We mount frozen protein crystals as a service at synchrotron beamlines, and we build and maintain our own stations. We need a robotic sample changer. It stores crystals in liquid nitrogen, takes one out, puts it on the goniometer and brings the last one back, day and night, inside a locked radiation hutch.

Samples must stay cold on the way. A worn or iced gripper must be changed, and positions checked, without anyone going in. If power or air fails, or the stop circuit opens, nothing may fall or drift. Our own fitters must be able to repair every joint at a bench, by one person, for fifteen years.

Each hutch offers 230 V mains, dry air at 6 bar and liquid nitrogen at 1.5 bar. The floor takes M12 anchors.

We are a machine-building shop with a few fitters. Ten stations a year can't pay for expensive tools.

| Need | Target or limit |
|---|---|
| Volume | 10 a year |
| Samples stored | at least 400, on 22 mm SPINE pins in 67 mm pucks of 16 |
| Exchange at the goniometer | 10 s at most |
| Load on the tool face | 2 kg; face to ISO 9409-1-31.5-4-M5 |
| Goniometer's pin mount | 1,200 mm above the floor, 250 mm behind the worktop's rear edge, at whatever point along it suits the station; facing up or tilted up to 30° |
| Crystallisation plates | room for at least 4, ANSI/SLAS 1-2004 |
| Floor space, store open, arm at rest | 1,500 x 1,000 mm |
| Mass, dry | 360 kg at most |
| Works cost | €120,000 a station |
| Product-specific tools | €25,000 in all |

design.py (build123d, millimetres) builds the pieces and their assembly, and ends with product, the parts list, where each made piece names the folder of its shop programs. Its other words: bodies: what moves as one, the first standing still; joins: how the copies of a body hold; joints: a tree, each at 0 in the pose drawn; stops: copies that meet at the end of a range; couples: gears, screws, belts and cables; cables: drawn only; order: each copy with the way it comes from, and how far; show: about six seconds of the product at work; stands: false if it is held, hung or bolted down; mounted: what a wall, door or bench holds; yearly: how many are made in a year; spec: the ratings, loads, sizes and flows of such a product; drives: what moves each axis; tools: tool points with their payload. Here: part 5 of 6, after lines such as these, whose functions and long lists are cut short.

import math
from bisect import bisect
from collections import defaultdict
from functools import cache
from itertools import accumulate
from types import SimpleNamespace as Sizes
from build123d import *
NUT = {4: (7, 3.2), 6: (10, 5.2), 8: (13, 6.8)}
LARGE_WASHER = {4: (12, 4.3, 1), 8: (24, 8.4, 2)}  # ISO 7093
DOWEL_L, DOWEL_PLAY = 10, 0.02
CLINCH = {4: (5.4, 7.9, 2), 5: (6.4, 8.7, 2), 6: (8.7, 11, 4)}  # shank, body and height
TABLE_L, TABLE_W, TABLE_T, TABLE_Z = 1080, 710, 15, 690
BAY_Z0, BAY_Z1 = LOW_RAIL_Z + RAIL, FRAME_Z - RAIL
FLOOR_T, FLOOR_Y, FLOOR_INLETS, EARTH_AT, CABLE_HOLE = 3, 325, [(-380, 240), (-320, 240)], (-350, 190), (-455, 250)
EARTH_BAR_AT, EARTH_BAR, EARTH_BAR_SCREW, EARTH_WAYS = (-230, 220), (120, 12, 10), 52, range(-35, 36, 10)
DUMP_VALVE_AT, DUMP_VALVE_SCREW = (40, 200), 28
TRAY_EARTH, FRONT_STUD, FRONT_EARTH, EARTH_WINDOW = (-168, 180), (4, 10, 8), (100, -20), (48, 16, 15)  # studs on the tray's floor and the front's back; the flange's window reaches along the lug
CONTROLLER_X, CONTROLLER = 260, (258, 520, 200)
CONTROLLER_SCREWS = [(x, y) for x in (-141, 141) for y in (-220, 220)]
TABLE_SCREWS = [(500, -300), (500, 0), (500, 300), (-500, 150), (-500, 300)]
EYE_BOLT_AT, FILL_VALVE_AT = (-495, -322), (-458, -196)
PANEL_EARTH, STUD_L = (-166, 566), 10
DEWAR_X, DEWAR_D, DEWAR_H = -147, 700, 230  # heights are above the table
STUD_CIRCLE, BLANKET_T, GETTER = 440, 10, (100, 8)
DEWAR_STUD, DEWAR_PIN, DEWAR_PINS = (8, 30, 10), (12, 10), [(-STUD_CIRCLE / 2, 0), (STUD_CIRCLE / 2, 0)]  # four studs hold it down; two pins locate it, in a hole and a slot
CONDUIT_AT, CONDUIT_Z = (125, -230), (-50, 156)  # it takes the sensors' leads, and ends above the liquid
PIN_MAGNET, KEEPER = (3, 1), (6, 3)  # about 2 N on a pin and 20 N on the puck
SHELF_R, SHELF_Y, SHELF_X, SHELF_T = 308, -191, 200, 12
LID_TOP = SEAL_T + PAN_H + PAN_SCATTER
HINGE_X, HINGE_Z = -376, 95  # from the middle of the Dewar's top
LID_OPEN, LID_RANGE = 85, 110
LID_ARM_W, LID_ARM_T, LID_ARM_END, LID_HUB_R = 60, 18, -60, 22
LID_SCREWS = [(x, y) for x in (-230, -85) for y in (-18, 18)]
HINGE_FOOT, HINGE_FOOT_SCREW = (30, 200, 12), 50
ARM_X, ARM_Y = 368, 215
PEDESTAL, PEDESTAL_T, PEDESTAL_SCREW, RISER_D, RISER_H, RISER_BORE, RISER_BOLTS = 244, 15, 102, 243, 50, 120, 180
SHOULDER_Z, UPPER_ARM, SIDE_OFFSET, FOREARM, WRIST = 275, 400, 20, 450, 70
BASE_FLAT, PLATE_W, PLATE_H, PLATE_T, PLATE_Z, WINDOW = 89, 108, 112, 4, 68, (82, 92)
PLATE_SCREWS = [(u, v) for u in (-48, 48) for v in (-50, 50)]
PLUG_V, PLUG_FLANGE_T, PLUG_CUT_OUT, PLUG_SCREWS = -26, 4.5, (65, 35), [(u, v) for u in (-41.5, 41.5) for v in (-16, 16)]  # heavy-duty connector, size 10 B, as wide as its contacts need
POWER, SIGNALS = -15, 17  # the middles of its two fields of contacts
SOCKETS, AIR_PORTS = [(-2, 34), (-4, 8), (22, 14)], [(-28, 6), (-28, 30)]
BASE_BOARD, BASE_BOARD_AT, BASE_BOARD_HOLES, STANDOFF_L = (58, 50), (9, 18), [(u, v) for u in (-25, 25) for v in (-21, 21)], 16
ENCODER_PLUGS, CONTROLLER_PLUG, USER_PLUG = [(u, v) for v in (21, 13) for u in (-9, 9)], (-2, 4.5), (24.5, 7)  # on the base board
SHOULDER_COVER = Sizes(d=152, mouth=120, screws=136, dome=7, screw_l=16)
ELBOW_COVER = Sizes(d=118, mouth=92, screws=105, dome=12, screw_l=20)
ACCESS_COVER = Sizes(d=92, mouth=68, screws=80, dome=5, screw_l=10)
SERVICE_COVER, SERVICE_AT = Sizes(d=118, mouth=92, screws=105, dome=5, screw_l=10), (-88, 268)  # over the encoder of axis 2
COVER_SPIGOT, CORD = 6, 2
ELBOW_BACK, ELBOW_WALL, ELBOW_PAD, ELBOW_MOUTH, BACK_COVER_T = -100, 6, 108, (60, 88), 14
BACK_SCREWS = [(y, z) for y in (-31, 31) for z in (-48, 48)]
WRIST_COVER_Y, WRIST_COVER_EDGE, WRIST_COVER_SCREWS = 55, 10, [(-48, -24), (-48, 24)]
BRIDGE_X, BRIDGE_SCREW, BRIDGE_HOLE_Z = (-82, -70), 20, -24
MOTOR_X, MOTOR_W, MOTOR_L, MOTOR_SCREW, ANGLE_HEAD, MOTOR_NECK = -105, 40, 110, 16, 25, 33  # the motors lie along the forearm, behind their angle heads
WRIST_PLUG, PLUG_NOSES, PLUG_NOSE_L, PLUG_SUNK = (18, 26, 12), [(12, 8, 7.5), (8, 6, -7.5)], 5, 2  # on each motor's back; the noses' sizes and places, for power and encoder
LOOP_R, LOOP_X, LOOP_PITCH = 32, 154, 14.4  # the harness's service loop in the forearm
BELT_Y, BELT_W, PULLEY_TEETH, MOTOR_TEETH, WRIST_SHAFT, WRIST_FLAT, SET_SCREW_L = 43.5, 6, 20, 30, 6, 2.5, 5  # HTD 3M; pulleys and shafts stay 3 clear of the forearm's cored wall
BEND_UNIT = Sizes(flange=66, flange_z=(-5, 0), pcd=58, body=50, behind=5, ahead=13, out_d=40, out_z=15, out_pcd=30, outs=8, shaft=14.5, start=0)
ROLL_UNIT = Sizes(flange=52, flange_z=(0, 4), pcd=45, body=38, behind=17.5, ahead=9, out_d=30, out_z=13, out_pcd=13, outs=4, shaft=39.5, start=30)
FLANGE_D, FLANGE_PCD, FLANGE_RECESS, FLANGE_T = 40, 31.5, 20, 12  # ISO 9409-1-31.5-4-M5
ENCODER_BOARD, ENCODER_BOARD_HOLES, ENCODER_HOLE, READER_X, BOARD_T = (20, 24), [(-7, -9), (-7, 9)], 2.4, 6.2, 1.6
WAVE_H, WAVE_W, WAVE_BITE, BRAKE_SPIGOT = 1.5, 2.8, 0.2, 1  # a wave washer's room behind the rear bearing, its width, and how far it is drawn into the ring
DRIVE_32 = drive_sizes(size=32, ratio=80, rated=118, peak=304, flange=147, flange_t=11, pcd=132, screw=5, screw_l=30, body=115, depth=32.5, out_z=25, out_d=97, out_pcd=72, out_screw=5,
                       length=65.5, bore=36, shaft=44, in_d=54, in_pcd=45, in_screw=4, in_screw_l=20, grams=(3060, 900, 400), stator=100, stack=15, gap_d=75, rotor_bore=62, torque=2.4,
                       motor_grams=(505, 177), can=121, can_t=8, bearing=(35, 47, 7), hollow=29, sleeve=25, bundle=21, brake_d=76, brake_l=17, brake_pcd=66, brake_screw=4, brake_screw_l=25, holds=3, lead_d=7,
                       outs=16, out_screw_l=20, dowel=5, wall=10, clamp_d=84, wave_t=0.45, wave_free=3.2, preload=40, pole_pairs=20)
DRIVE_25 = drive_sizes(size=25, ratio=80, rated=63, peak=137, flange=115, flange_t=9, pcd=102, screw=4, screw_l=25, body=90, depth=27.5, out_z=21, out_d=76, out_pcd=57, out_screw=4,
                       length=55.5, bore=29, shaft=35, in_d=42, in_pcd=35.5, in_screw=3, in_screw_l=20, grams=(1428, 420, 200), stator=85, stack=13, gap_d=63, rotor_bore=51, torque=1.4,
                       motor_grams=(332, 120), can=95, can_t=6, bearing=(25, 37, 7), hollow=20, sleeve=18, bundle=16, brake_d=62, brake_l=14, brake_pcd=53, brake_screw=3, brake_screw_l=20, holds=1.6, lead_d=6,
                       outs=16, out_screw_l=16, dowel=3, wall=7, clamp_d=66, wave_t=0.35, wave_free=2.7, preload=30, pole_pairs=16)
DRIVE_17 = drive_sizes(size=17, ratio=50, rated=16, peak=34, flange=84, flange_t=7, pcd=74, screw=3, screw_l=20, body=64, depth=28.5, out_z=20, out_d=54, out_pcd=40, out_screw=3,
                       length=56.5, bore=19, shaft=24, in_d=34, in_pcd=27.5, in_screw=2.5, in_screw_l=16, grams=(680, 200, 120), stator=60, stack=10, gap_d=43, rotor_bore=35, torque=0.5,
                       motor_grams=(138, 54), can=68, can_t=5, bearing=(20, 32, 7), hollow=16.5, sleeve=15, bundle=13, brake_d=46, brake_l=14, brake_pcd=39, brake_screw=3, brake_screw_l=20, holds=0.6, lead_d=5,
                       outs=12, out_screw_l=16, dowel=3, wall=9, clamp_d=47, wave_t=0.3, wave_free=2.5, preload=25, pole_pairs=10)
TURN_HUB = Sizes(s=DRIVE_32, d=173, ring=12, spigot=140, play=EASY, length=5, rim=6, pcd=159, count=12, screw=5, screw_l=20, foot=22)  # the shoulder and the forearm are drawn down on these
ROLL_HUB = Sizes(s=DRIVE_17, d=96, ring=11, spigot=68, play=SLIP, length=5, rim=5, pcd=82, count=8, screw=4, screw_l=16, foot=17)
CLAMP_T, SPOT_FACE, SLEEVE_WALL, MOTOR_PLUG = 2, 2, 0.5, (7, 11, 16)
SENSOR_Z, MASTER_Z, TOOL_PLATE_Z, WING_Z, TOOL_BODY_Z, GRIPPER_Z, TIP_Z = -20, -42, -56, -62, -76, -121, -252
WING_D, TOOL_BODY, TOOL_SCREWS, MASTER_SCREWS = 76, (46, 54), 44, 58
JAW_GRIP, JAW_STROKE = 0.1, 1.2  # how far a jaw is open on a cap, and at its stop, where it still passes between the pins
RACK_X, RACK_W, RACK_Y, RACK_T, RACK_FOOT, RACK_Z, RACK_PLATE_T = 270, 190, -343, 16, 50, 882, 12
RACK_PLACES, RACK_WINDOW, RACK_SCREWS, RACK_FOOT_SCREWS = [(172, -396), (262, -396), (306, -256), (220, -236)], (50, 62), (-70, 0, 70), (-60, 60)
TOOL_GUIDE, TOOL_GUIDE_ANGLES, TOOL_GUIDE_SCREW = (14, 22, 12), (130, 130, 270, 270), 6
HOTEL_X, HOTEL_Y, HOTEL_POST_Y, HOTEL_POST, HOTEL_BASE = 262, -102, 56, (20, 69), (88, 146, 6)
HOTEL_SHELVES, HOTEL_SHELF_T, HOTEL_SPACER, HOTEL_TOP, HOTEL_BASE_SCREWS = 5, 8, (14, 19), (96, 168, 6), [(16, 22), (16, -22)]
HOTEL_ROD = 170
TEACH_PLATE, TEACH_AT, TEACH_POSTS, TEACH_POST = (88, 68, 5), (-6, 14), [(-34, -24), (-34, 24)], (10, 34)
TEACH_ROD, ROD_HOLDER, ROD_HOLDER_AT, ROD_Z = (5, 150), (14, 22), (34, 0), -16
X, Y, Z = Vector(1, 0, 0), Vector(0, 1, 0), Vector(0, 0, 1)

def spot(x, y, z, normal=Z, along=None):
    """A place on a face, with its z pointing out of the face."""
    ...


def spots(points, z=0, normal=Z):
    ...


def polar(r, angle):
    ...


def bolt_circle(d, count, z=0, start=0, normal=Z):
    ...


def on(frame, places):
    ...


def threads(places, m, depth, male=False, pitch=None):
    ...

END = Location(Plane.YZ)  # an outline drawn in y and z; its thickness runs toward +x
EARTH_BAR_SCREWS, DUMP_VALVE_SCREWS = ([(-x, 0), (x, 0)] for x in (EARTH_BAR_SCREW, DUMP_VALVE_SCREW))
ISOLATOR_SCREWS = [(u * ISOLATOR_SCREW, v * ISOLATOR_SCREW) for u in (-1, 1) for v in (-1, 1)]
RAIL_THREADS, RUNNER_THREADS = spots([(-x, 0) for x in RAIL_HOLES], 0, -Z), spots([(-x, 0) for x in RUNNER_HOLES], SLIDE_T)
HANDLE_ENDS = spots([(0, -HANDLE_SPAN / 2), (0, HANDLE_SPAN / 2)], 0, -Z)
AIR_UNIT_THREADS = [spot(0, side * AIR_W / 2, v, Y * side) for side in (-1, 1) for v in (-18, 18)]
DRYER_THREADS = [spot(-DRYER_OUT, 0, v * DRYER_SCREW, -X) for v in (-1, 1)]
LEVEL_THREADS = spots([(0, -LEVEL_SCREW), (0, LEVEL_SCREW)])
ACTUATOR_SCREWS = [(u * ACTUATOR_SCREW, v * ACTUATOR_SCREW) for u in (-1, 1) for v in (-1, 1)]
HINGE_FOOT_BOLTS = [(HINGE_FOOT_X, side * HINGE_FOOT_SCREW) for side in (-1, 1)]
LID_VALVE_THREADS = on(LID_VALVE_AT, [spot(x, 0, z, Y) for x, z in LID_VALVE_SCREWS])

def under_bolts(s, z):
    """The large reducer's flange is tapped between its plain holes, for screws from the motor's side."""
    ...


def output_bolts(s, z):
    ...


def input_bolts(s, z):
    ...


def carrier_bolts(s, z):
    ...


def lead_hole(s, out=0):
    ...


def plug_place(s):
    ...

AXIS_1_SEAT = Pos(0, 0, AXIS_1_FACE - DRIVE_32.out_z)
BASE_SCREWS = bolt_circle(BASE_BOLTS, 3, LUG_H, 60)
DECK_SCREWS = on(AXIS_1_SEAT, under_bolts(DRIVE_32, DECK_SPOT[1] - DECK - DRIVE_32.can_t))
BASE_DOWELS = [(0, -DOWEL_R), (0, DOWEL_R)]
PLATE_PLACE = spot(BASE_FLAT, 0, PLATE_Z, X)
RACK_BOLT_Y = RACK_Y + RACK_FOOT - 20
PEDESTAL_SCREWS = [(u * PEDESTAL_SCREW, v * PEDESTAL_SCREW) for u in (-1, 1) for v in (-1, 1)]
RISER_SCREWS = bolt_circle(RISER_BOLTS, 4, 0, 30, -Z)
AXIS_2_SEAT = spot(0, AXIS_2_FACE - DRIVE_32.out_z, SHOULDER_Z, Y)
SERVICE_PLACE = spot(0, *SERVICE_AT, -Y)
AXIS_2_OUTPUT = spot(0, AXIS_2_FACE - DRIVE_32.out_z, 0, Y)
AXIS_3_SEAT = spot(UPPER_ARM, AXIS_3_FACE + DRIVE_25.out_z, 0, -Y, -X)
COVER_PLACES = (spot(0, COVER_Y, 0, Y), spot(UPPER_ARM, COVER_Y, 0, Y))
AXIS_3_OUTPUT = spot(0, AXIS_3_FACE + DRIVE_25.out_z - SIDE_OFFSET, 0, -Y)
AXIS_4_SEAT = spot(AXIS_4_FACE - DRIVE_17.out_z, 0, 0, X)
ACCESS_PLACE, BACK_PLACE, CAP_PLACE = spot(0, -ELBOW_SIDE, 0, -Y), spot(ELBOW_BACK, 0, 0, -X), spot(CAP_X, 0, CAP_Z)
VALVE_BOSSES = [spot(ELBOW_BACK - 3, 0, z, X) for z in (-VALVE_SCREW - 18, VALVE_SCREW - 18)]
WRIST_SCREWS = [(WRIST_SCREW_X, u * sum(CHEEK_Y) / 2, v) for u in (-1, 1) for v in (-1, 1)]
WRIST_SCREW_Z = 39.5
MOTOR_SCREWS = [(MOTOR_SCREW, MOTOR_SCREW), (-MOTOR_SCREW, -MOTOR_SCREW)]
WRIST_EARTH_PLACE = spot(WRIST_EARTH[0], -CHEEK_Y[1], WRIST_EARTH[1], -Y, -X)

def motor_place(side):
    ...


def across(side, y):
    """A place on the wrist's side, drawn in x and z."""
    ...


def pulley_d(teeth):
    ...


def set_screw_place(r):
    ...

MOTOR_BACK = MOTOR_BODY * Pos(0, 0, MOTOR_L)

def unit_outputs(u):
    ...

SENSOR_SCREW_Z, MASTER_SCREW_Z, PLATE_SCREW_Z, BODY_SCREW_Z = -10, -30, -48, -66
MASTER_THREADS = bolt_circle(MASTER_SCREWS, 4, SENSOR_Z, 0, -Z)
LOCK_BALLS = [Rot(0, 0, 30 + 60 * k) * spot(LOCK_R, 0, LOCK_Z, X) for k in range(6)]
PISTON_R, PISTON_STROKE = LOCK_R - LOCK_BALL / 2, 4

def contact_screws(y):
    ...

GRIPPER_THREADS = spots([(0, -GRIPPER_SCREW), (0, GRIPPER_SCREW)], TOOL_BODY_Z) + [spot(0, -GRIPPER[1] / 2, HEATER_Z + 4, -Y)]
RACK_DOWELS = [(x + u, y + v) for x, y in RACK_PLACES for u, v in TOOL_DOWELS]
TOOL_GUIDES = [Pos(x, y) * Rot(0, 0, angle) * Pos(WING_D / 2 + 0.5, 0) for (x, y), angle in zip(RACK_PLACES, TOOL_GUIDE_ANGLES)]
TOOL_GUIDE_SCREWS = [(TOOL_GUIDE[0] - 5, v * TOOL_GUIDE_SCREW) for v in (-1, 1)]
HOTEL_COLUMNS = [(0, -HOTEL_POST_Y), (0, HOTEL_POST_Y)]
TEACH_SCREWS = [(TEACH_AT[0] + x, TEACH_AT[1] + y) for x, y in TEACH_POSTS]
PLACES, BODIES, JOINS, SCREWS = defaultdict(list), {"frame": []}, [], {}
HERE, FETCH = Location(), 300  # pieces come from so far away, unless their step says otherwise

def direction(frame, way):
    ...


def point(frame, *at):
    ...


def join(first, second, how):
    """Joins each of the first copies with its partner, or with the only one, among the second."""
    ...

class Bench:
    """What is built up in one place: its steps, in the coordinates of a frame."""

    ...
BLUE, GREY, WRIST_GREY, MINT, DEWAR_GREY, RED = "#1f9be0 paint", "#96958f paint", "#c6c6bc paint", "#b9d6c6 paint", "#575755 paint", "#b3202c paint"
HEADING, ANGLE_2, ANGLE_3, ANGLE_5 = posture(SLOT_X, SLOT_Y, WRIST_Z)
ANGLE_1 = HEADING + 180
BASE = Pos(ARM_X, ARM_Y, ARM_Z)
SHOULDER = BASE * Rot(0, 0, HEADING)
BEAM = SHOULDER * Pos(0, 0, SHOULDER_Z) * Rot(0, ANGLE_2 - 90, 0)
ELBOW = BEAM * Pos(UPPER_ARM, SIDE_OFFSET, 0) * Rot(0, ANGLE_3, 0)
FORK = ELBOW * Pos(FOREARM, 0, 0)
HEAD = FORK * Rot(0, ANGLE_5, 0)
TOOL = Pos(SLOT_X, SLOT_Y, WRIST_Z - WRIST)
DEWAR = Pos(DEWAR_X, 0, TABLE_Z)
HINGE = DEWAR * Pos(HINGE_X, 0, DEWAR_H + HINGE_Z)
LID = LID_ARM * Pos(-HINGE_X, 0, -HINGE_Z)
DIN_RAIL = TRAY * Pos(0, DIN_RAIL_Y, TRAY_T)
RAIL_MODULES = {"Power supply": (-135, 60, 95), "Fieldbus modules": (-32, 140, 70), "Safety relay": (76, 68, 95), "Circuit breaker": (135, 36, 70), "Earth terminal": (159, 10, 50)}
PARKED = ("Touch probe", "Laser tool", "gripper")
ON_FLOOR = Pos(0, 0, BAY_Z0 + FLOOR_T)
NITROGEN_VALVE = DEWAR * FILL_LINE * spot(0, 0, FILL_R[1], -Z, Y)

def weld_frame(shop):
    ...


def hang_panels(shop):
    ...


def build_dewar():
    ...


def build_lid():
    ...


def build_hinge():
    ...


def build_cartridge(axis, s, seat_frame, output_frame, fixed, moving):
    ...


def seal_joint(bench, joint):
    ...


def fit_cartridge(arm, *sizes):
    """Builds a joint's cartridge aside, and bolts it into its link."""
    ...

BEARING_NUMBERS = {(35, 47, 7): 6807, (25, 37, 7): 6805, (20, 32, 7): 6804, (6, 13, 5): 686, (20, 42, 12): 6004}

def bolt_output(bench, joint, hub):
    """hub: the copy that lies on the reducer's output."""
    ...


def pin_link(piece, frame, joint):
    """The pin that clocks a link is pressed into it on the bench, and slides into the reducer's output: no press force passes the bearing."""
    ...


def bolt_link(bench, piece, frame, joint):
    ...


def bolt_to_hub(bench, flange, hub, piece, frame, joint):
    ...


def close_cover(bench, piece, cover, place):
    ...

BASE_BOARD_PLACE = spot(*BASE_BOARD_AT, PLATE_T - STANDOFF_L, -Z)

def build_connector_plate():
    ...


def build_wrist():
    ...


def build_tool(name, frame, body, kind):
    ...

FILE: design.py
def build_arm():
    arm = Bench("arm", BASE)
    arm.put("Base")
    one = build_cartridge(1, DRIVE_32, BASE * AXIS_1_SEAT * Rot(0, 0, 180), SHOULDER * AXIS_1_SEAT, "frame", "shoulder")  # its board faces the connector plate
    seal_joint(one.bench, one)
    bolt_to_hub(one.bench, bolt_link(one.bench, "Turn flange", one.output, one), TURN_HUB, "Shoulder", SHOULDER, one)
    arm.take(one.bench)
    arm.screw("Cap", DRIVE_32.screw, DRIVE_32.screw_l, DECK_SCREWS)
    arm.take(build_connector_plate(), X)
    arm.screw("Button", 4, 12, on(PLATE_PLACE, spots(PLATE_SCREWS, PLATE_T)), "blue")
    two = fit_cartridge(arm, 2, DRIVE_32, SHOULDER * AXIS_2_SEAT, BEAM * AXIS_2_OUTPUT, "shoulder", "upper arm")
    bolt_link(arm, "Upper arm", BEAM, two)
    three = fit_cartridge(arm, 3, DRIVE_25, BEAM * AXIS_3_SEAT, ELBOW * AXIS_3_OUTPUT, "upper arm", "elbow")
    bolt_link(arm, "Elbow", ELBOW, three)
    four = fit_cartridge(arm, 4, DRIVE_17, ELBOW * AXIS_4_SEAT * Rot(0, 0, 90), ELBOW * AXIS_4_SEAT, "elbow", "forearm")  # its board hangs down, clear of the harness
    tube, flange = pin_link("Roll flange", four.output, four)
    bolt_to_hub(tube, flange, ROLL_HUB, "Forearm", ELBOW, four)
    arm.moved(four.output).take(tube)
    bolt_output(arm, four, flange)  # through the open wrist end
    fork = arm.moved(FORK, "forearm")
    fork.take(build_wrist(), X)
    fork.screw("Sunk", 4, 14, [spot(x, y, v * WRIST_SCREW_Z, Z * v) for x, y, v in WRIST_SCREWS], "blue")
    for name, side in (("Near wrist cover", 1), ("Far wrist cover", -1)):
        fork.put(name, HERE, Y * side)
        fork.screw("Cap", 3, 20, [across(side, WRIST_COVER_Y - 4)(x, z) for x, z in WRIST_COVER_SCREWS])
    elbow, back = arm.moved(ELBOW, "elbow"), Bench("back cover", ELBOW, "elbow")
    back.put("Elbow back cover")
    back.put("Tool valves", spot(ELBOW_BACK - 3, 0, -18, X), X)
    back.screw("Tapping", 2.9, 13, [place * Pos(0, 0, 6) for place in VALVE_BOSSES])
    elbow.take(back, -X)
    elbow.screw("Cap", 4, 16, on(BACK_PLACE, spots(BACK_SCREWS, BACK_COVER_T - 5)), "blue")
    join(elbow.put("Elbow cap", CAP_PLACE), ["Elbow-1"], "snap")
    close_cover(elbow, "Access cover", ACCESS_COVER, ACCESS_PLACE)
    close_cover(arm.moved(SHOULDER, "shoulder"), "Service cover", SERVICE_COVER, SERVICE_PLACE)
    for piece, cover, place in zip(("Shoulder cover", "Elbow cover"), (SHOULDER_COVER, ELBOW_COVER), COVER_PLACES):
        close_cover(arm.moved(BEAM, "upper arm"), piece, cover, place)
    tool = arm.moved(TOOL, "tool")
    tool.put("Collision sensor", HERE, -Z)
    tool.screw("Cap", 5, 16, bolt_circle(FLANGE_PCD, 4, SENSOR_SCREW_Z, 45, -Z))
    piston, balls = tool.lay("Changer piston"), tool.lay("Changer ball", LOCK_BALLS)
    tool.step(tool.lay("Changer master") + piston + balls, -Z)
    tool.screw("Cap", 4, 16, bolt_circle(MASTER_SCREWS, 4, MASTER_SCREW_Z, 0, -Z))
    tool.take(build_tool("gripper", TOOL, "tool", "gripper")[0], -Z)
    tool.steps[-1]["aside"] = {piston[0]: [0, 0, PISTON_STROKE]} | {ball: direction(TOOL * place, -Z) for ball, place in zip(balls, LOCK_BALLS)}  # unlocked by air
    return arm, (one, two, three, four)


def build_pedestal():
    bench = Bench("pedestal", Pos(ARM_X, ARM_Y, TABLE_Z))
    bench.put("Pedestal plate")
    riser = bench.put("Pedestal riser", Pos(0, 0, PEDESTAL_T))
    bench.screw("Sunk", 10, 35, RISER_SCREWS)
    join(bench.put("Dowel 8x16", spots(BASE_DOWELS, PEDESTAL_T + RISER_H - 9.5)), riser, "press")
    return bench


def build_hotel():
    bench, height = Bench("hotel", Pos(HOTEL_X, HOTEL_Y, TABLE_Z)), HOTEL_BASE[2]
    bench.put("Hotel base")
    bench.put("Hotel post", spots(HOTEL_COLUMNS, height))
    bench.screw("Sunk", 6, 20, spots(HOTEL_COLUMNS, 0, -Z))
    return bench


def stack_hotel(shop):
    bench, z = shop.moved(Pos(HOTEL_X, HOTEL_Y, TABLE_Z)), HOTEL_BASE[2] + HOTEL_POST[1]
    bench.screw("Button", 6, 16, spots(HOTEL_BASE_SCREWS, HOTEL_BASE[2]))
    for _ in range(HOTEL_SHELVES):
        bench.put("Hotel shelf", Pos(0, 0, z))
        bench.put("Hotel spacer", spots(HOTEL_COLUMNS, z + HOTEL_SHELF_T))
        z += HOTEL_SHELF_T + HOTEL_SPACER[1]
    bench.put("Hotel liner", Pos(0, 0, z))
    bench.put("Hotel top", Pos(0, 0, z + HOTEL_TOP[2]))
    z += 2 * HOTEL_TOP[2]
    bench.put("Tie rod", spots(HOTEL_COLUMNS, z + 10))
    bench.put("Nut M6", spots(HOTEL_COLUMNS, z))
    bench.put("Teach post", spots(TEACH_SCREWS, z))
    teach = Bench("teach plate", bench.frame * Pos(*TEACH_AT, z + TEACH_POST[1]))
    teach.put("Teach plate")
    teach.put("Teach pin", Pos(10, 0, TEACH_PLATE[2]))
    teach.screw("Button", 5, 12, [spot(10, 0, 0, -Z)])
    holder = teach.put("Rod holder", Pos(*ROD_HOLDER_AT), -Z)
    teach.screw("Button", 5, 10, spots([ROD_HOLDER_AT], TEACH_PLATE[2]))
    join(teach.insert("Teach rod", [spot(*ROD_HOLDER_AT, ROD_Z, Y)]), holder, "glue")
    bench.take(teach)
    bench.screw("Cap", 5, 45, spots(TEACH_SCREWS, z + TEACH_POST[1] + TEACH_PLATE[2]), "red")


def fit_rack(shop):
    frame = Pos(RACK_X, RACK_Y, TABLE_Z)
    stand, columns = Bench("rack", frame), [(x, 0) for x in RACK_SCREWS]
    stand.put("Rack foot")
    stand.put("Rack upright", Pos(0, 0, RACK_PLATE_T))
    stand.screw("Sunk", 6, 25, spots(columns, 0, -Z))
    shop.take(stand)
    shop.screw("Cap", 8, 20, spots([(RACK_X + x, RACK_BOLT_Y) for x in RACK_FOOT_SCREWS], TABLE_Z + RACK_PLATE_T - 4))
    plate = shop.put("Rack plate", Pos(0, 0, RACK_Z))
    shop.screw("Sunk", 6, 25, on(frame, spots(columns, RACK_Z - TABLE_Z)), "red")
    join(shop.put("Dowel 5x10", spots(RACK_DOWELS, RACK_Z - 6)), plate, "press")
    shop.put("Tool guide", on(Pos(0, 0, RACK_Z), TOOL_GUIDES))
    shop.screw("Cap", 4, 16, [place for guide in TOOL_GUIDES for place in on(guide, spots(TOOL_GUIDE_SCREWS, RACK_Z + TOOL_GUIDE[2] - 4.5))])
    for (x, y), kind in zip(RACK_PLACES, PARKED):
        tool, changer = build_tool(f"parked {kind.lower()}", Pos(x, y, RACK_Z - WING_Z), "frame", kind)
        shop.take(tool)
        join([f"Tool body-{len(PLACES['Tool body'])}"], plate, "rests")
        if kind == "Touch probe":
            join(shop.put("Dust cap", tool.frame * Pos(0, 0, MASTER_Z)), changer, "rests")


def build_station():
    shop = Bench("station")
    weld_frame(shop)
    controller = Pos(CONTROLLER_X, 0, BAY_Z0 + FLOOR_T)
    shop.put("Controller", controller, -Y)
    shop.screw("Cap", 6, 10, on(controller, spots(CONTROLLER_SCREWS, 3)))
    floor = shop.moved(ON_FLOOR)
    floor.put("Cable gland", spots(FLOOR_INLETS))
    floor.put("Earth lug M6", Pos(*EARTH_AT))
    floor.screw("Cap", 6, 10, spots([EARTH_AT], 0.8))
    floor.put("Earth bar", Pos(*EARTH_BAR_AT))
    floor.screw("Cap", 6, 20, on(Pos(*EARTH_BAR_AT), spots(EARTH_BAR_SCREWS, EARTH_BAR[2])))
    floor.put("Dump valve", Pos(*DUMP_VALVE_AT))
    floor.screw("Cap", 6, 10, on(Pos(*DUMP_VALVE_AT), spots(DUMP_VALVE_SCREWS, 3)))
    table = shop.moved(Pos(0, 0, TABLE_Z))
    table.put("Table plate")
    table.screw("Sunk", 8, 25, spots(TABLE_SCREWS), "red")
    table.put("Eye bolt", Pos(*EYE_BOLT_AT) * Rot(0, 0, 20))
    table.put("Fill valve", Pos(*FILL_VALVE_AT))
    shop.take(build_dewar())
    under = shop.moved(DEWAR)
    for piece, drop in (("Washer M8", 0), ("Nut M8", NUT[8][1])):
        shop.steps.append({"put": under.lay(piece, bolt_circle(STUD_CIRCLE, 4, -TABLE_T - LARGE_WASHER[8][2] - drop, 45)), "path": [[0, 0, -150], [0, 900, 0]]})
    join(shop.moved(NITROGEN_VALVE).put("Nitrogen valve", HERE, -Z, 40), ["Fill pipe-1"], "crimp")  # compression fittings, which come undone
    join(under.put("Lead gland", Pos(*CONDUIT_AT, CONDUIT_Z[0]), -Z, 20), ["Bellows tube-1"], "crimp")
    shop.take(build_hinge(), -X)
    table.screw("Cap", 8, 25, spots([(DEWAR_X + HINGE_X + x, y) for x, y in HINGE_FOOT_BOLTS], HINGE_FOOT[2]))
    lid = shop.moved(LID, "lid")
    lid.take(build_lid(), -Z, 60)
    lid.screw("Cap", 4, 25, spots(LID_SCREWS, LID_TOP + LID_ARM_T))
    shop.take(build_hotel())
    stack_hotel(shop)
    fit_rack(shop)
    shop.take(build_pedestal())
    table.screw("Cap", 10, 25, on(Pos(ARM_X, ARM_Y), spots(PEDESTAL_SCREWS, PEDESTAL_T)), "red")
    arm, cartridges = build_arm()
    shop.take(arm)
    for place in BASE_SCREWS:
        out = Vector(place.position.X, place.position.Y).normalized()
        shop.screw("Cap", 12, 60, [BASE * place])
        shop.steps[-1] = {"put": shop.steps[-1]["put"], "path": [[0, 0, 62], point(HERE, *(out * 120))]}
    hang_panels(shop)
    return shop.steps, cartridges


def copies(name, piece):
    return [place * piece for place in PLACES[name]]


ORDER, CARTRIDGES = build_station()

# ---------------------------------------------------------------- product
STEEL, STAINLESS, ALLOY, CAST, NYLON = "mild steel S235", "stainless steel 304", "aluminium 6061-T6", "aluminium A356", "PA12"
MADE = [
    (STEEL, GREY, "Foot plate", "Leg", "Side low rail", "End low rail", "Cabinet floor", "Mullion", "Side top rail", "Left top rail", "Right top rail", "Cross rail", "Table bush", "Panel tab", "Slide hanger",
     "Left front panel", "Right front panel", "Rear panel", "End panel", "Service panel"),
    (STEEL, "zinc steel", "Drawer tray", "Harness clamp 32", "Harness clamp 25", "Harness clamp 17"),
    (STEEL, "#55544e paint", "Air bracket"),
    (ALLOY, "#b4b5ab paint", "Drawer front"),
    (ALLOY, "#e4e3dc paint", "Table plate"),
    (ALLOY, "#f2f2f0 paint", "Name plate", "Teach plate"),
    (STAINLESS, DEWAR_GREY, "Outer shell", "Neck ring"),
    (STAINLESS, "stainless steel", "Inner shell", "Inner floor", "Outer floor", "Plate post", "Centre pin", "Locating pin", "Puck post", "Puck shield", "Hinge shaft", "Teach pin", "Tool flange", "Tong",
     "Teach rod", "Cable sleeve 32", "Cable sleeve 25", "Cable sleeve 17"),
    ("stainless steel 430", "blackened steel", "Puck plate"),
    (ALLOY, "#666663 paint", "Rim cover", "Drive post", "Idler post", "Hinge foot", "Lid arm", "Hinge spacer"),
    (ALLOY, "black anodised aluminium", "Puck guide", "Puck", "Tool body"),
    ("foam", "#e6cbad plastic", "Lid plug"),
    ("foam", "#b39c84 plastic", "Neck collar"),
    ("acetal (POM)", "#9c9c98 plastic", "Port shelf", "Loading port"),
    ("acetal (POM)", "#b5a898 plastic", "Drying port"),
    ("acetal (POM)", "white plastic", "Sleeve bush 32", "Sleeve bush 25", "Sleeve bush 17"),
    ("ABS", "#a9a9a4 plastic", "Lid pan"),
    ("foam", "#c9c6bd plastic", "Lid seal"),
    (ALLOY, "aluminium", "Lid plate", "Rack foot", "Rack upright", "Rack plate", "Hotel base", "Hotel shelf", "Hotel spacer", "Hotel top", "Rod holder", "Tool guide"),
    ("phenolic laminate", "#7a4526 plastic", "Hotel liner", "Tong insulator", "Floor strut"),
    (ALLOY, MINT, "Pedestal plate", "Pedestal riser", "Hotel post"),
    (ALLOY, RED, "Teach post"),
    (CAST, BLUE, "Base", "Shoulder", "Upper arm", "Elbow", "Forearm"),
    (ALLOY, BLUE, "Connector plate", "Shoulder cover", "Elbow cover", "Access cover", "Service cover"),
    ("steel C45", BLUE, "Turn flange", "Roll flange"),
    (NYLON, BLUE, "Elbow back cover"),
    (NYLON, WRIST_GREY, "Near wrist cover", "Far wrist cover"),
    (NYLON, "white plastic", "Encoder carrier 32", "Encoder carrier 25", "Encoder carrier 17"),
    (ALLOY, WRIST_GREY, "Reducer cheek", "Bearing cheek", "Wrist bridge"),
    (ALLOY, "#9a9a90 paint", "Wrist head"),
    ("steel C45", "steel", "Motor housing 32", "Motor housing 25", "Motor housing 17", "Rotor shaft 32", "Rotor shaft 25", "Rotor shaft 17", "Trunnion", "Cross shaft"),
    ("FR4", "green", "Encoder board", "Base board"),
]


def bought(name, material, finish, grams, tapped=None, **more):
    return {"bought": name, "material": material, "finish": finish, "grams": grams, **({"threads": tapped} if tapped else {}), **more}

def cartridge_pieces(s):
    reducer = f"strain wave reducer, oil-filled hollow unit {s.size} with crossed roller bearing, {s.ratio} to 1, {s.rated} N m, bore {s.bore}"
    motor = f"frameless servo motor {s.stator} x {s.stack}, {s.torque} N m, 230 V winding, bore {s.rotor_bore}"
    brake = f"spring-applied hollow-shaft brake {s.holds} N m, 24 V, bore {s.journal}"
    washer = f"wave spring washer for a {s.bearing[1]} mm bearing seat, {s.wave_t} thick, free height {s.wave_free}, {s.preload} N at {WAVE_H}"
    pieces = {
        "Reducer housing": bought(reducer, "alloy steel", "grey steel", s.grams[0], threads(under_bolts(s, 0), s.screw, s.flange_t) * (s is DRIVE_32)),
        "Reducer output": bought(reducer, "bearing steel", "bright steel", s.grams[1], threads(output_bolts(s, s.out_z), s.out_screw, 2 * s.out_screw)),
        "Reducer input": bought(reducer, "alloy steel", "bright steel", s.grams[2], threads(input_bolts(s, s.in_z), s.in_screw, 5.3)),
        "Stator": bought(motor, "laminated silicon steel, potted copper", "copper", s.motor_grams[0]),
        "Rotor": bought(motor, "steel ring with neodymium magnets", "nickel", s.motor_grams[1]),
        "Brake body": bought(brake, "mild steel S235", "zinc steel", round(0.004 * s.brake_l * (s.brake_d**2 - s.journal**2)), threads(carrier_bolts(s, s.brake_z), 3, 7)),
        "Brake disc": bought(brake, "steel hub, friction linings", "black plastic", round(1.4 * s.journal)),
        "Wave washer": bought(washer, "spring steel", "bright steel", round(0.0078 * math.pi * (s.bearing[1] - 3.2) * WAVE_W * s.wave_t, 1), flexible=True),
        "Code disc": bought(f"optical code disc {s.disc_d}, absolute, with {s.pole_pairs} pole pairs at r {s.track_r:.1f} behind its scale for the turn counter, on a brass hub, bore {s.journal}", "brass", "brass", round(0.5 * s.journal)),
        "Clamp bush": bought(f"slit cable clamp bush for a bundle of {s.bundle}, {CLAMP_T} mm plate", "rubber NBR", "black rubber", round(s.bundle / 7)),
        "V-ring": bought(f"V-ring shaft seal {s.body}", "rubber NBR", "black rubber", round(s.body / 16)),
    }
    return {f"{name} {s.size}": entry for name, entry in pieces.items()}


def gear_unit_pieces(name, u, sold_as, grams):
    return {f"{name} housing": bought(sold_as, "alloy steel", "grey steel", grams[0]),
            f"{name} output": bought(sold_as, "bearing steel", "bright steel", grams[1], threads(unit_outputs(u), 3, 6)),
            f"{name} input": bought(sold_as, "alloy steel", "bright steel", grams[2])}


def bearing_pieces(number):
    entry = {"bought": f"BEARING {number}"} if number != 6807 else bought("sealed ball bearing 6807, 35 x 47 x 7", "bearing steel", "steel", 14)
    return {f"Bearing {number} {ring} ring": entry for ring in ("inner", "outer")}


def pulley_thread(teeth):
    r = pulley_d(teeth) / 2
    return threads([set_screw_place(r)], 3, r - WRIST_FLAT)


WRIST_MOTOR = "AC servo motor 100 W, 0.32 N m, 6000 rpm at most, 230 V, frame 40, with 24 V brake, multi-turn absolute encoder and a 1 to 1 bevel angle head"
LID_ACTUATOR = "pneumatic rotary double-vane actuator 40 N m at 6 bar, hollow shaft 20, with end buffers for 0.5 J, holding brake, shock absorbers and end switches"
GRIPPER_UNIT = "pneumatic parallel gripper actuator with long hardened T-slot guides for 5 N m, 15 N a jaw, spring closing, opening stop set to 1.2 mm"
DRAWER_SLIDE = "ball-bearing drawer slide 27 x 250, 175 travel, with out-stop and M4 threads, 25 kg a pair"
TOOL_MASTER = "tool changer, robot side 74, ball lock, fail-safe, with four spring contacts"
TOOL_PLATE = "tool changer, tool side 62, with a block of four contacts"
BOUGHT = {
    **SCREWS,
    **{name: entry for s in (DRIVE_32, DRIVE_25, DRIVE_17) for name, entry in cartridge_pieces(s).items()},
    **{name: entry for number in BEARING_NUMBERS.values() for name, entry in bearing_pieces(number).items()},
    **gear_unit_pieces("Bend reducer", BEND_UNIT, "strain wave reducer, flat unit 14 with input shaft and crossed roller bearing, 50 to 1, 5.4 N m", (200, 100, 4)),
    **gear_unit_pieces("Roll reducer", ROLL_UNIT, "strain wave reducer, unit 11 with input shaft and output bearing, 30 to 1, 2.2 N m", (115, 45, 9)),
    **{f"O-ring {c.mouth - 3}": {"bought": f"ORING {c.mouth - 3}x{CORD}"} for c in (SHOULDER_COVER, ELBOW_COVER, ACCESS_COVER)},
    **{f"Dowel {size}": {"bought": f"ISO2338 {size}"} for size in ("3x10", "5x10", "6x40", "8x16")},
    **{f"Diamond pin {d}x10": bought(f"diamond locating pin {d} x {DOWEL_L}, hardened and ground, round shank m6, {DOWEL_L // 2} long, head g6", "hardened stainless steel", "steel", grams) for d, grams in ((3, 0.4), (5, 1.2))},
    **{f"Nut M{m}": {"bought": f"ISO4032 M{m}"} for m in NUT},
    "Tie rod": {"bought": f"ROD M6x{HOTEL_ROD}"},
    "Cable gland": {"bought": "GLAND M16"},
    "Grommet": bought("rubber grommet for a 12 mm hole, 12 x 8, 2 mm panel", "rubber", "black rubber", 0.95, flexible=True),
    "Earth lug M6": bought("crimp ring terminal M6 with tooth lock, 1.5-2.5 mm2, for the earth wire", "copper", "tin", 2),
    "Clinch stud": {"bought": f"STUD M4x{STUD_L}"},
    "Earth lug M4": bought("crimp ring terminal M4 with tooth lock, 0.5-1.5 mm2, for the earth wire", "copper", "tin", 1),
    **{f"Clinch nut M{m}": {"bought": f"CLINCH M{m}"} for m in CLINCH},
    **{name: {"bought": f"MAGNET {d}x{height}"} for name, (d, height) in (("Pin magnet", PIN_MAGNET), ("Puck magnet", KEEPER))},
    "Circlip": bought("shaft circlip DIN 471 35 x 1.5, groove 33 x 1.6", "stainless spring steel", "stainless steel", 4.066),
    "Standoff": {"bought": f"STANDOFF M3x{STANDOFF_L}"},
    "Wrist motor": bought(WRIST_MOTOR, "aluminium, steel, copper", "black paint", 710, threads(spots(MOTOR_SCREWS) + [MOTOR_BACK], 3, 7)),
    "Wrist plug": bought("angled keyed servo plug for power, brake and encoder, screw-locked", "PA66", "black plastic", 9),
    "Wrist motor rotor": bought(WRIST_MOTOR, "steel", "steel", 45),
    "Pulley": bought("flanged timing pulley HTD 3M, 20 teeth, 6 mm belt, D-bore 6", "aluminium", "aluminium", 5, pulley_thread(PULLEY_TEETH)),
    "Motor pulley": bought("plain timing pulley HTD 3M, 30 teeth, 6 mm belt, D-bore 6", "aluminium", "aluminium", 11, pulley_thread(MOTOR_TEETH)),
    "Set screw M3x5": {"bought": f"ISO4026 M3x{SET_SCREW_L}"},
    "Motor plug": bought("keyed six-pole motor plug with header", "PA66", "black plastic", 3),
    "Belt 5": bought("timing belt HTD 285-3M-6", "rubber CR", "black rubber", 4),
    "Belt 6": bought("timing belt HTD 285-3M-6", "rubber CR", "black rubber", 4),
    "Mitre gear": bought("hardened mitre gear, module 1, 16 teeth, D-bore 6", "alloy steel", "blackened steel", 7),
    "Arm plug": bought("heavy-duty rectangular connector size 10 B with hood; 32 power contacts 250 V 10 A, 55 signal contacts 50 V 4 A and PE", "aluminium", BLUE, 420),
    "User socket": bought("panel socket M12 with cap", "brass", BLUE, 20, threads([HERE], 12, 6, True, 1)),
    "Air fitting": bought("push-in bulkhead fitting M8, self-sealing, 4 mm tube", "brass", BLUE, 10, threads([HERE], 8, 6, True, 1)),
    "Tool valves": bought("valve block, three 3/2 solenoid valves 24 V 1 W", "aluminium", "black plastic", 80),
    "Elbow cap": bought("blanking cap 32", "LDPE", "#1f9be0 plastic", 8),
    "Collision sensor": bought("robot collision sensor 82, ISO 9409-1-31.5-4-M5, 24 V switch", "aluminium", "black paint", 260, threads(MASTER_THREADS, 4, 8)),
    "Changer master": bought(TOOL_MASTER, "aluminium", "#b3ae4e paint", 215),
    "Changer piston": bought(TOOL_MASTER, "hardened steel", "steel", 22),
    "Changer ball": bought(TOOL_MASTER, "bearing steel", "steel", 0.5),
    "Changer plate": bought(TOOL_PLATE, "aluminium", "#dcdcd6 paint", 95, threads(contact_screws(28), 3, 6)),
    "Contact block": bought(TOOL_PLATE, "PBT", "#e5b232 plastic", 15),
    "Gripper": bought(GRIPPER_UNIT, "aluminium", "#c3c3d2 paint", 110, threads(GRIPPER_THREADS, 3, 7)),
    "Jaw": bought(GRIPPER_UNIT, "hardened stainless steel", "steel", 26),
    "Gripper heater": bought("heater block 24 V 10 W with thermostat and thermal fuse", "brass", "#b3ae4e paint", 60),
    "Laser tool": bought("laser distance sensor 24 V 2 W with a 4-20 mA output", "aluminium", "#7080b5 paint", 110, threads([HERE], 5, 12)),
    "Touch probe": bought("touch trigger probe with extension, 24 V", "aluminium, stainless steel", "stainless steel", 330, threads([HERE], 5, 15)),
    "Dust cap": bought("tool changer dust cap", "PA6", "#35352f plastic", 45),
    "Lid actuator": bought(LID_ACTUATOR, "aluminium", "#5c5c5a paint", 1500, threads(spots(ACTUATOR_SCREWS, 0, -Z), 6, 12) + threads(LID_VALVE_THREADS, 4, 9)),
    "Lid vane": bought(LID_ACTUATOR, "steel", "#73736f paint", 600),
    "Lid valve": bought("5/3 solenoid valve 24 V 2 W with throttles, pilot checks and a manual release", "aluminium", "#767a8a paint", 190),
    "Lid regulator": bought("sandwich pressure regulator for one working port, set to 1.5 bar, with reverse-flow check", "aluminium", "#767a8a paint", 120),
    "Insulation": bought("multilayer insulation blanket, 30 layers", "aluminised PET film", "aluminium", 600),
    "Getter": bought("activated charcoal getter pack 100 x 8", "charcoal", "black plastic", 40),
    "Bellows tube": bought("stainless bellows tube with weld ends 12 x 1, 206 long", STAINLESS, "stainless steel", 55),
    "Fill pipe": bought("stainless bellows tube with weld ends 12 x 1 and a weld collar, 92 long", STAINLESS, "stainless steel", 32),
    "Phase separator": bought("sintered stainless phase separator for liquid nitrogen, angled, with a weld socket for 12 mm tube", STAINLESS, "stainless steel", 55),
    "Burst disc": bought("burst disc DN16 with weld stub, 0.5 bar", STAINLESS, "stainless steel", 70),
    "Rim heater": bought("silicone heater ring 24 V 75 W with thermostat and thermal fuse", "silicone", "#a5482c rubber", 60),
    "Lead gland": bought("potted cable gland with a compression fitting for 12 mm tube", "brass", "brass", 35),
    "Weld stud": bought("stud-welding pin M8x30, stainless", STAINLESS, "stainless steel", 11, threads([Pos(0, 0, -1)], 8, DEWAR_STUD[1] - 1, True)),
    "Earth stud": bought("flanged stud-welding pin M4x10 for earthing, aluminium", "aluminium", "aluminium", 0.5, threads([Pos(0, 0, -1)], 4, FRONT_STUD[1] - 1, True)),
    "Washer M8": bought("large washer ISO 7093 M8, 24 x 2", "mild steel", "zinc steel", 6.2),
    "Washer M4 red": bought("large washer ISO 7093 M4, 12 x 1, captive on its screw", "mild steel", RED, 0.8),
    "Pump-out valve": bought("all-metal angle valve DN16 with weld stub", STAINLESS, "#555558 paint", 450),
    "Puck sensor": bought("cryogenic reed sensor 8 x 10", "stainless steel", "stainless steel", 3),
    "Sample pin": bought("SPINE sample pin 22 mm", "stainless steel 430", "steel", 1.5, prop=True),
    "Thermocouple": bought("thermocouple probe M5", "stainless steel", "#5a6690 paint", 25, threads([HERE], 5, SHELF_T - 1, True)),
    "Level probe": bought("liquid nitrogen level probe 120, 24 V", "stainless steel", "stainless steel", 70, threads(LEVEL_THREADS, 4, 9)),
    "Fill valve": bought("manual cryogenic inlet valve with mechanical relief, M16", "brass", "#c3c036 paint", 260, threads([HERE], 16, TABLE_T, True)),
    "Nitrogen valve": bought("cryogenic solenoid valve 24 V 10 W in an insulating jacket, 12 mm compression fitting", "brass", "#575755 plastic", 600),
    "Eye bolt": bought("lifting eye bolt M8", "steel", "#b57f45 paint", 60, threads([HERE], 8, 13, True)),
    "Handle": bought("bow handle 88, M4", "aluminium", "#6a6a66 paint", 28, threads(HANDLE_ENDS, 4, 9)),
    "Slide rail": bought(DRAWER_SLIDE, "steel", "zinc steel", 120, threads(RAIL_THREADS, 4, 3)),
    "Slide runner": bought(DRAWER_SLIDE, "steel", "zinc steel", 80, threads(RUNNER_THREADS, 4, 3)),
    "Cable clamp": bought("cable clamp strip 356 with foam jaws, on two feet", "PA6", "black plastic", 90),
    "Cable entry": bought("slit rubber grommet for a 32 mm hole, bore 24, 2 mm panel", "rubber", "black rubber", 5, flexible=True),
    "Earth bar": bought("brass earth bar, eight screw terminals", "brass", "brass", 115),
    "Isolator": bought("two-pole rotary mains switch 230 V 20 A", "PA66", "black plastic", 80, threads(spots(ISOLATOR_SCREWS), 4, 12)),
    "Isolator handle": bought("lockable handle with front plate 48 x 48", "PA66", "#b3202c plastic", 25),
    "Dump valve": bought("3/2 safety exhaust solenoid valve 24 V 2 W, G1/8, with silencer", "aluminium", "black paint", 260),
    "Mounting rail": bought("top-hat rail 35 x 7.5 x 376", "steel", "zinc steel", 130),
    "Power supply": bought("rail power supply 230 V to 24 V 10 A, enclosed", "aluminium", "aluminium", 700),
    "Fieldbus modules": bought("Ethernet fieldbus coupler with modules for 40 inputs, 4 analogue inputs, 8 outputs and a relay, 24 V 5 W", "PC", "light grey plastic", 600),
    "Safety relay": bought("two-channel safety relay 24 V with four safe contacts and a 16 A contactor", "PC", "yellow plastic", 380),
    "Circuit breaker": bought("two-pole circuit breaker and switch 230 V 16 A with fuse function", "PC", "light grey plastic", 230),
    "Earth terminal": bought("rail earth terminal 2.5 mm2, whose foot clamps the rail", "PA66, brass", "#9bc53d plastic", 20),
    "Controller": bought("six-axis robot controller 230 V 1.7 kVA with servo drives and fan", "steel", "dark grey paint", 31000),
    "Air unit": bought("air service unit G1/4: shut-off valve, filter regulator, gauge and two outlets", "aluminium", "#d3d1c7 paint", 750, threads(AIR_UNIT_THREADS, 4, 9)),
    "Dryer": bought("hot-air blower 230 V 800 W with thermostat and thermal fuse, wall foot", "PA6-GF30", "#d0cec6 plastic", 900, threads(DRYER_THREADS, 5, 10)),
}


def hinge(name, fixed, moving, frame, way=Z, limits=None, pose=0):
    entry = {"name": name, "type": "hinge", "on": fixed, "moves": moving, "at": point(frame, 0, 0, 0), "axis": direction(frame, way)}
    return entry | ({"range": [round(end - pose, 1) for end in limits]} if limits else {})


AXES = [
    ("base turn", (-180, 180), ANGLE_1, 435), ("shoulder bend", (-127.5, 127.5), ANGLE_2, 385), ("elbow bend", (-152.5, 152.5), ANGLE_3, 500),
    ("forearm roll", (-270, 270), 0, 995), ("wrist bend", (-122.5, 132.5), ANGLE_5, 1065), ("flange roll", (-270, 270), 0, 1445)]
JOINTS, COUPLES, DRIVES, STOPS = [], [], [], []
JOINTS += [hinge("lid", "frame", "lid", HINGE, -Y, (0, LID_RANGE), LID_OPEN) | {"after": {"shoulder bend": -30, "base turn": 80}, "holds_by": ["Lid actuator-1", "Lid vane-1"]}]
STOPS += [{"joint": "lid", "at": LID_RANGE - LID_OPEN, "between": ["Lid actuator-1", "Lid vane-1"]}]
for k, (c, (name, limits, pose, speed)) in enumerate(zip(CARTRIDGES, AXES), 1):
    way = -Z if c.s is DRIVE_25 else Z
    JOINTS += [hinge(name, c.fixed, c.moving, c.seat, way, limits, pose), hinge(f"rotor {k}", c.fixed, f"rotor {k}", c.seat, way)]
    COUPLES += [{"follows": f"rotor {k}", "drive": name, "ratio": -c.s.ratio, "between": c.between, "unit": True}]
    DRIVES += [{"joint": name, "by": c.by, "rated": c.s.rated, "peak": c.s.peak, "speed": speed, "brake": True}]
JOINTS += [
    hinge("wrist bend", "forearm", "wrist", FORK, Y, *AXES[4][1:3]), hinge("flange roll", "wrist", "tool", HEAD, X, *AXES[5][1:3]),
    hinge("input 5", "forearm", "input 5", FORK, Y), hinge("rotor 5", "forearm", "rotor 5", FORK * Pos(MOTOR_X, 0), Y),
    hinge("input 6", "wrist", "input 6", HEAD, X), hinge("cross shaft", "wrist", "cross shaft", HEAD, Y), hinge("rotor 6", "forearm", "rotor 6", FORK * Pos(MOTOR_X, 0), Y)]
COUPLES += [
    {"follows": "input 5", "drive": "wrist bend", "ratio": -50, "between": ["Bend reducer input-1", "Bend reducer output-1"], "unit": True},
    {"follows": "rotor 5", "drive": "input 5", "between": ["Motor pulley-2", "Pulley-2"], "belt": "Belt 5-1"},
    {"follows": "input 6", "drive": "flange roll", "ratio": -30, "between": ["Roll reducer input-1", "Roll reducer output-1"], "unit": True},
    {"follows": "cross shaft", "drive": "input 6", "ratio": -1, "between": ["Mitre gear-2", "Mitre gear-1"]},
    {"follows": "rotor 6", "drive": "cross shaft", "between": ["Motor pulley-1", "Pulley-1"], "belt": "Belt 6-1"}]
DRIVES += [
    {"joint": "wrist bend", "by": ["Wrist motor-1", "Wrist motor rotor-1"], "rated": 5.4, "peak": 16, "speed": AXES[4][3], "brake": True},
    {"joint": "flange roll", "by": ["Wrist motor-2", "Wrist motor rotor-2"], "rated": 2.2, "peak": 4.5, "speed": AXES[5][3], "brake": True, "with": "wrist bend"},
    {"joint": "lid", "by": ["Lid actuator-1", "Lid vane-1"], "rated": 40, "peak": 40, "speed": 45}]
for tip, gripper in (("left", 3), ("right", 4)):
    for k, way in ((1, Y), (2, -Y)):
        name, pair = f"{tip} tong {k}", [f"Gripper-{gripper}", f"Jaw-{2 * gripper - 2 + k}"]
        JOINTS += [{"name": name, "type": "slide", "on": "tool", "moves": f"{tip} jaw {k}", "at": point(TOOL, 0, 0, GRIPPER_Z), "axis": list(way), "range": [0, JAW_STROKE]}]
        DRIVES += [{"joint": name, "by": pair, "rated": 15, "peak": 15, "speed": 60}]
        STOPS += [{"joint": name, "at": 0, "between": [f"Tong-{2 * gripper - 1}", f"Tong-{2 * gripper}"]}, {"joint": name, "at": JAW_STROKE, "between": pair}]

# ---------------------------------------------------------------- cables and hoses
# 230 V 16 A, L, N and PE, all 1.5 mm2: floor inlet, lockable isolator on the left end panel, two-pole breaker; from there the controller (8 A),
#   the 24 V supply (1.2 A) and, through the safety relay's contactor, which an output also switches, the dryer (3.5 A).
#   Each earth wire has a terminal of its own on the earth bar. The drawer has two: one to its tray's stud, and one to the rail's earth terminal
#   and on to the stud on its front, which carries the handles.
# 325 V link in the controller: six servo drives, 12 A peak for axes 1 and 2, 8 A for 3, 3 A for 4 to 6, each with a 24 V 1 A brake output.
#   One hybrid cable joins the controller to the arm's plug. From there each axis has a braided bundle of loose PTFE cores: three phases and PE
#   (0.5 mm2 for axes 1 and 2, 0.34 for the rest) and the brake's pair. Axes 5 and 6 have an encoder cable each, and an earth wire goes to the wrist.
#   The arm's plug: 18 phases and 12 brake cores on its 32 power contacts; on its 55 signal contacts, a field of their own, the base board's 22 ways,
#   8 for the wrist's encoders, 4 for the tool valves and 6 for the tool.
# 24 V 10 A from the rail supply: safety relay, fieldbus modules, base board. The modules' outputs (0.5 A) work the nitrogen valve, the tool valves
#   and the gripper heater, and their relay the rim heater (3.1 A); their inputs read the 29 puck sensors one by one, the level probe, thermocouple,
#   lid switches, collision sensor, touch probe and the laser's 4-20 mA. What lies in the arm is reached by way of the controller's plug.
#   The tool's lead has six cores: 24 V, 0 V, 4-20 mA and a switch to the changer's contacts, and the collision sensor's pair.
# 5 V 0.5 A from the base board: the encoder boards of axes 1 to 4, which answer the controller on RS-422.
#   3.4 V from its 3.6 V lithium cell keep their turn counters alive while the station is off, so each joint's angle is known at power-up.
# Stop circuit: the hutch's stop buttons and door come in on two channels to the safety relay, which takes the drives' power and sets the brakes.
#   Its other contacts carry the lid valve's two outputs and the dump valve: the lid's air is vented, and its spring brake holds it where it is.
#   The lid valve's coils return by a third wire to the supply's 0 V.
# Air, 6 bar: one line from the service unit through the dump valve to the lid valve. It opens the lid at 6 bar, and closes it through its regulator
#   at 1.5 bar: 10 N m, and 16 of the lid's weight, or 39 N at the far edge and 69 N at the sides;
#   one to the arm's fitting and on to the tool valves, and from these three to the tool changer. The arm's second fitting is a spare.
# Liquid nitrogen, 1.5 bar, all of it above the table: inlet valve with relief, hose, solenoid valve, fill pipe, phase separator;
#   the gas leaves by the shelf's slot and vent.
CABLES = []
LEAD_D = {2: 2.5, 3: 3.5}  # a sheathed lead, by its number of cores


def via(body, frame, *stations):
    """Stations (x, y, z, direction) of a cable, in the coordinates of a frame."""
    return [(body, (frame * Pos(x, y, z)).position, Vector(direction(frame, Vector(way).normalized()))) for x, y, z, way in stations]


def cable(d, finish, *legs):
    CABLES.append({"d": d, "finish": f"{finish} rubber", "through": [[body, [round(v, 2) for v in at], [round(v, 3) for v in way]] for leg in legs for body, at, way in leg]})


def backward(leg):
    return [(body, at, -way) for body, at, way in reversed(leg)]


def fixed(*stations):
    return via("frame", HERE, *stations)


def in_sleeve(c):
    return via(c.fixed, c.seat, (0, 0, c.s.carrier_z - 3, Z)) + via(c.moving, c.seat, (0, 0, c.s.link_z + CLAMP_T, Z))


def coil(body, frame, *stations):
    """Stations (radius, angle, z, outward, rise) of a turn about a frame's z; the last two are its slopes."""
    return via(body, frame, *((*polar(r, angle), z, Vector(*polar(1, angle + 90), rise) + Vector(*polar(outward, angle))) for r, angle, z, outward, rise in stations))


AXIS = dict(enumerate(CARTRIDGES, 1))
CONTROLLER_TOP = BAY_Z0 + FLOOR_T + CONTROLLER[2]
PLUG_BACK = BASE * PLATE_PLACE * Pos(0, PLUG_V, -8)
ELBOW_COIL = ELBOW * END
service_loop = lambda *turns: coil("forearm", ELBOW_COIL, *((LOOP_R, 360 * t - 90, LOOP_X + LOOP_PITCH * t, 0, LOOP_PITCH / (2 * math.pi * LOOP_R)) for t in turns))
TRUNK = [  # the harness's middle line, stage by stage. Axes 1 and 4 wind and unwind a slack coil, so that little twist is left for the cores
    via("frame", PLUG_BACK, (0, 0, 0, -Z)) + via("frame", BASE, (58, 0, 20, (-0.7, 0.1, -1))),
    coil("frame", BASE, (48, 25, -10, -0.2, -0.7), (46, 90, -26, 0, -0.12), (46, 180, -32, 0, -0.06), (46, 270, -35, 0, -0.03), (42, 360, -36, -0.1, 0), (26, 450, -30, -0.4, 0.2))
    + via("shoulder", BASE, (-9, 5, -6, (0.4, -0.5, 1))) + in_sleeve(AXIS[1]),
    via("shoulder", SHOULDER, (0, -22, 202, (0, -1, 0.35)), (0, -54, 221, (0, -1, 1.3)), (0, -66, SHOULDER_Z - 24, Z)) + in_sleeve(AXIS[2]),
    via("upper arm", BEAM, (0, 110, 0, Y), (45, 155, 0, X), (290, 155, 0, X)),
    via("upper arm", BEAM, (354, 163, 14, (1, 0.6, 0.1)), (370.5, 180, 15.5, (1, 1.8, -0.1)), (386, 193.5, 7, (1, 0.1, -0.5))) + in_sleeve(AXIS[3]),
    via("elbow", ELBOW, (-14, 21, 5, (-1, -0.2, 0.6))),
    coil("elbow", ELBOW_COIL, (27, 75, -26, 0, -0.15), (27, 165, -31, 0, -0.1)),
    coil("elbow", ELBOW_COIL, (27, 255, -35, 0, -0.1), (27, 345, -40, 0, -0.12), (27, 435, -46, 0, -0.15), (27, 525, -54, 0, -0.2), (23, 615, -63, -0.3, -0.15))
    + via("forearm", ELBOW, (-58, 9, -6, (0.9, -0.2, 1)), (-30, 0, 0, X)) + in_sleeve(AXIS[4]),
    coil("forearm", ELBOW_COIL, (9, -70, LOOP_X - 13, 2.8, 2.3), (26.5, -5, LOOP_X + 4, 0.4, 0.22))
    + service_loop(0.5, 0.75, 1, 1.25),  # over 300 mm from clamp to plug, so that the wrist draws right out while connected
    service_loop(1.5, 1.75),
]
LANES = Sizes(motor={2: (-2.5, 7.5), 3: (-7.2, -3.9), 4: (5.4, 2.5), 5: (1, 3.8), 6: (0, -1.2)}, encoder={2: (-4.1, -6.9), 3: (8.8, -0.8), 4: (-4.9, 4.1), 5: (-3.8, 1), 6: (4.4, -1.2)},
              earth=(1.8, -4.1), tool=(-3.3, -3.6), valves=(-6.6, -0.4), air=(-0.5, -5.9), tubes=[(3.7, -4), (-3.6, 4), (-5, -1.6)])


def lane(place, first, last, field=0):
    """A cable's own line in the harness from one stage to another: its place across it is carried along without twist. field: where it leaves the arm's plug."""
    (a, b), side, before, line = place, Y, -X, []
    for stage, stations in enumerate(TRUNK):
        for k, (body, at, way) in enumerate(stations):
            side, before = side - (before + way) * (side.dot(way) / (1 + before.dot(way))), way
            line += [(body, at + side * a + way.cross(side) * b + Y * (field / (1 + k) if stage == 0 else 0), way)] * (first <= stage <= last)
    return line


def to_plug(c):
    return via(c.fixed, c.seat * plug_place(c.s), (0, 0, MOTOR_PLUG[2], -Z))


def to_encoder(c):
    return via(c.fixed, c.seat, (-c.s.board_r, 0, c.s.board_z - BOARD_T - 1, Z))


def hub(u, v, *onward):
    """Out of a plug on the base board."""
    return via("frame", BASE * PLATE_PLACE * BASE_BOARD_PLACE, (u, v, BOARD_T + 2, Z)) + via("frame", BASE, *onward)


def wire_arm():
    for c in CARTRIDGES:
        s, z = c.s, c.s.back_z - 4
        for u, v in (polar(0.95, angle) for angle in (0, 120, 240)):  # the stator's three leads
            cable(1.6, "orange", via(c.fixed, c.seat * Pos(u, v), (*lead_hole(s), s.back_z, Z), (*lead_hole(s), s.stack_z - 5, Z)))
        for k, finish in enumerate(("red", "black")):  # the brake's pair
            cable(1.2, finish, via(c.fixed, c.seat * plug_place(s), (0, -5, 4 + 2 * k, -Y)), via(c.fixed, c.seat, (*polar(s.brake_d / 2, 95), z - 2 * k, (-0.8, -0.6, 0))))
    cable(5, "orange", via("frame", PLUG_BACK, (POWER - 11, -6, 0, -Z)), via("frame", BASE, (48, -38, 26, (-1, -0.7, -0.2)), (-2, -52, 22, (-1, 0.2, 0))), to_plug(AXIS[1]))
    cable(5, "orange", lane(LANES.motor[2], 0, 1, POWER), via("shoulder", SHOULDER, (15, -22, 202, (0.3, -1, 0.1)), (22, -55, 222, Z)), to_plug(AXIS[2]))
    cable(4.5, "orange", lane(LANES.motor[3], 0, 3, POWER), via("upper arm", BEAM, (340, 164, -20, (1, 0.1, -0.1)), (366, 174, -22, (0.7, 1, -0.2)), (374, 183, -27, (1, 0, -0.8))), to_plug(AXIS[3]))
    cable(4, "orange", lane(LANES.motor[4], 0, 5, POWER), via("elbow", ELBOW, (-17, 6, 38, (0, -1, 0.3)), (-10, -17, 26, (1, -0.8, -1))), to_plug(AXIS[4]))
    motor_back = MOTOR_X - MOTOR_NECK - MOTOR_L
    for axis, side, last in ((5, -1, 8), (6, 1, 9)):
        power, signal = (via("forearm", FORK * motor_place(side) * MOTOR_BACK, (LOOP_R - y / 4, 19 + y, 14 + y / 4, (-0.1, -1, -0.35)), (WRIST_PLUG[0] / 2, y, WRIST_PLUG[2] / 2, -X)) for _, _, y in PLUG_NOSES)
        cable(5, "orange", lane(LANES.motor[axis], 0, last, POWER), power)
        cable(3.5, "grey", lane(LANES.encoder[axis], 0, last, SIGNALS), signal)
    cable(1.6, "green", lane(LANES.earth, 0, 8, POWER), via("forearm", FORK, (motor_back - 18, 8, 35, (0.7, -1, 0.1)), (motor_back + 12, -8, 26, (1, -0.3, -0.1)), (-185, -30, 25, (1, -0.6, -0.1))), via("forearm", FORK * WRIST_EARTH_PLACE, (14, 0, 1.9, -X)))
    down = lambda k: (59, BASE_BOARD_AT[0] + ENCODER_PLUGS[k][0] + 2 * k - 3, 42, -Z)
    cable(3, "grey", hub(*ENCODER_PLUGS[0], down(0), (49, -8, 22, (-1, 0, 0))), to_encoder(AXIS[1]))
    for axis, last, *tail in ((2, 1, via("shoulder", SHOULDER, (-14, -22, 204, (-0.3, -1, 0.4)), (-28, -64, 254, Z))),
                              (3, 3, via("upper arm", BEAM, (352, 165, -11, (1, 0.7, 0)), (369, 186, -12, (1, 1, 0)), (414, 196, -9, (1, 0, 0.5)))),
                              (4, 5, via("elbow", ELBOW, (-16, 12, -14, (0, -0.4, -1))))):
        cable(3, "grey", hub(*ENCODER_PLUGS[axis - 1], down(axis - 1)), lane(LANES.encoder[axis], 1, last), *tail, to_encoder(AXIS[axis]))
    cable(5, "grey", hub(*CONTROLLER_PLUG, (57, 18, 64, (0, 0.4, -1))), via("frame", PLUG_BACK, (SIGNALS + 8, 8, 0, Z)))
    for u, v in SOCKETS:
        cable(3, "black", hub(*USER_PLUG, (62, 33, 100, Z), (73, 24, 113.6, (1, -0.6, 0))), via("frame", BASE * PLATE_PLACE, (u, v, -3, (-0.5, -1, 0.3))))
    over_coil = lambda y: via("elbow", ELBOW, (-22, y + 12, 40, (-0.7, -0.2, 0.6)), (-52, y, 45, -X), (-71, y, 22, (-0.2, 0, -1)), (-82, y, -8, (-0.3, 0, -1)))
    cable(2.5, "black", lane(LANES.valves, 0, 5, SIGNALS), over_coil(13))
    cable(4, "blue", via("frame", BASE * PLATE_PLACE, (*AIR_PORTS[0], -2, -Z)), via("frame", BASE, (61, -18, 42, (0, 0.4, -1))), lane(LANES.air, 1, 5), over_coil(0))
    to_bridge = lambda y, z: via("forearm", FORK, (motor_back - 12, y - 15, z - 28, (0.8, 1, -0.3)), (motor_back + 25, y, z - 26, X), (-100, y, z - 26, X), (BRIDGE_X[1], y, z + BRIDGE_HOLE_Z, X))
    cable(3, "black", lane(LANES.tool, 0, 9, SIGNALS), to_bridge(-2.6, 0))
    for k, (place, at) in enumerate(zip(LANES.tubes, ((1, 0), (2.7, -1.7), (2.7, 1.7)))):
        cable(2, "blue", via("elbow", ELBOW, (-77, 13 * k - 13, -24, X), (-58, 3 * k - 24, -40, (1, -0.5, -0.2)), (-38, 3 * k - 28, -26, (0.3, 0.2, 0.2))), lane(place, 7, 9), to_bridge(*at))
    # One sleeve takes the lead and the three tubes across axis 5, and lies in loose turns round the flange for axis 6.
    turn = lambda r, angle, z, fall: (*polar(r, angle), z, (*polar(1, angle + 90), -fall))
    cable(6, "black", via("forearm", FORK, (BRIDGE_X[1], 0, BRIDGE_HOLE_Z, X), (-50, -14, -46, (0.3, -1, -0.6)), (-40, -52, -44, (0.4, -1, 0.5)), (-20, -63, -16, (0.7, 0, 1))),
          via("wrist", HEAD, (12, -62, 4, (1, 0.1, 0))), via("wrist", TOOL, turn(58, 146, 25, 0.9), turn(37, 215, 13.5, 0.05), turn(34, 290, 12.5, 0.03), turn(34, 365, 11, 0.03)),
          via("tool", TOOL, turn(34, 480, 8, 0.03), turn(34, 560, 6.3, 0.02), turn(35, 640, 6, 0), turn(42, 700, 4, 0.2), turn(46, 745, -12, 0.7), (12, 41, -31, (-1, 0.1, -0.2))))


def terminal(module, k, row):
    x, width, height = RAIL_MODULES[module]
    return via("frame", DIN_RAIL, (x + 6 * k - width / 2 + 5, 40 * row, height - 28, Z))


def jumper(d, finish, a, b, rise=40):
    (_, p, _), (_, q, _) = a[0], b[0]
    cable(d, finish, a, [("frame", Vector((p.X + q.X) / 2, (p.Y + q.Y) / 2, max(p.Z, q.Z) + rise), (q - p).normalized())], backward(b))
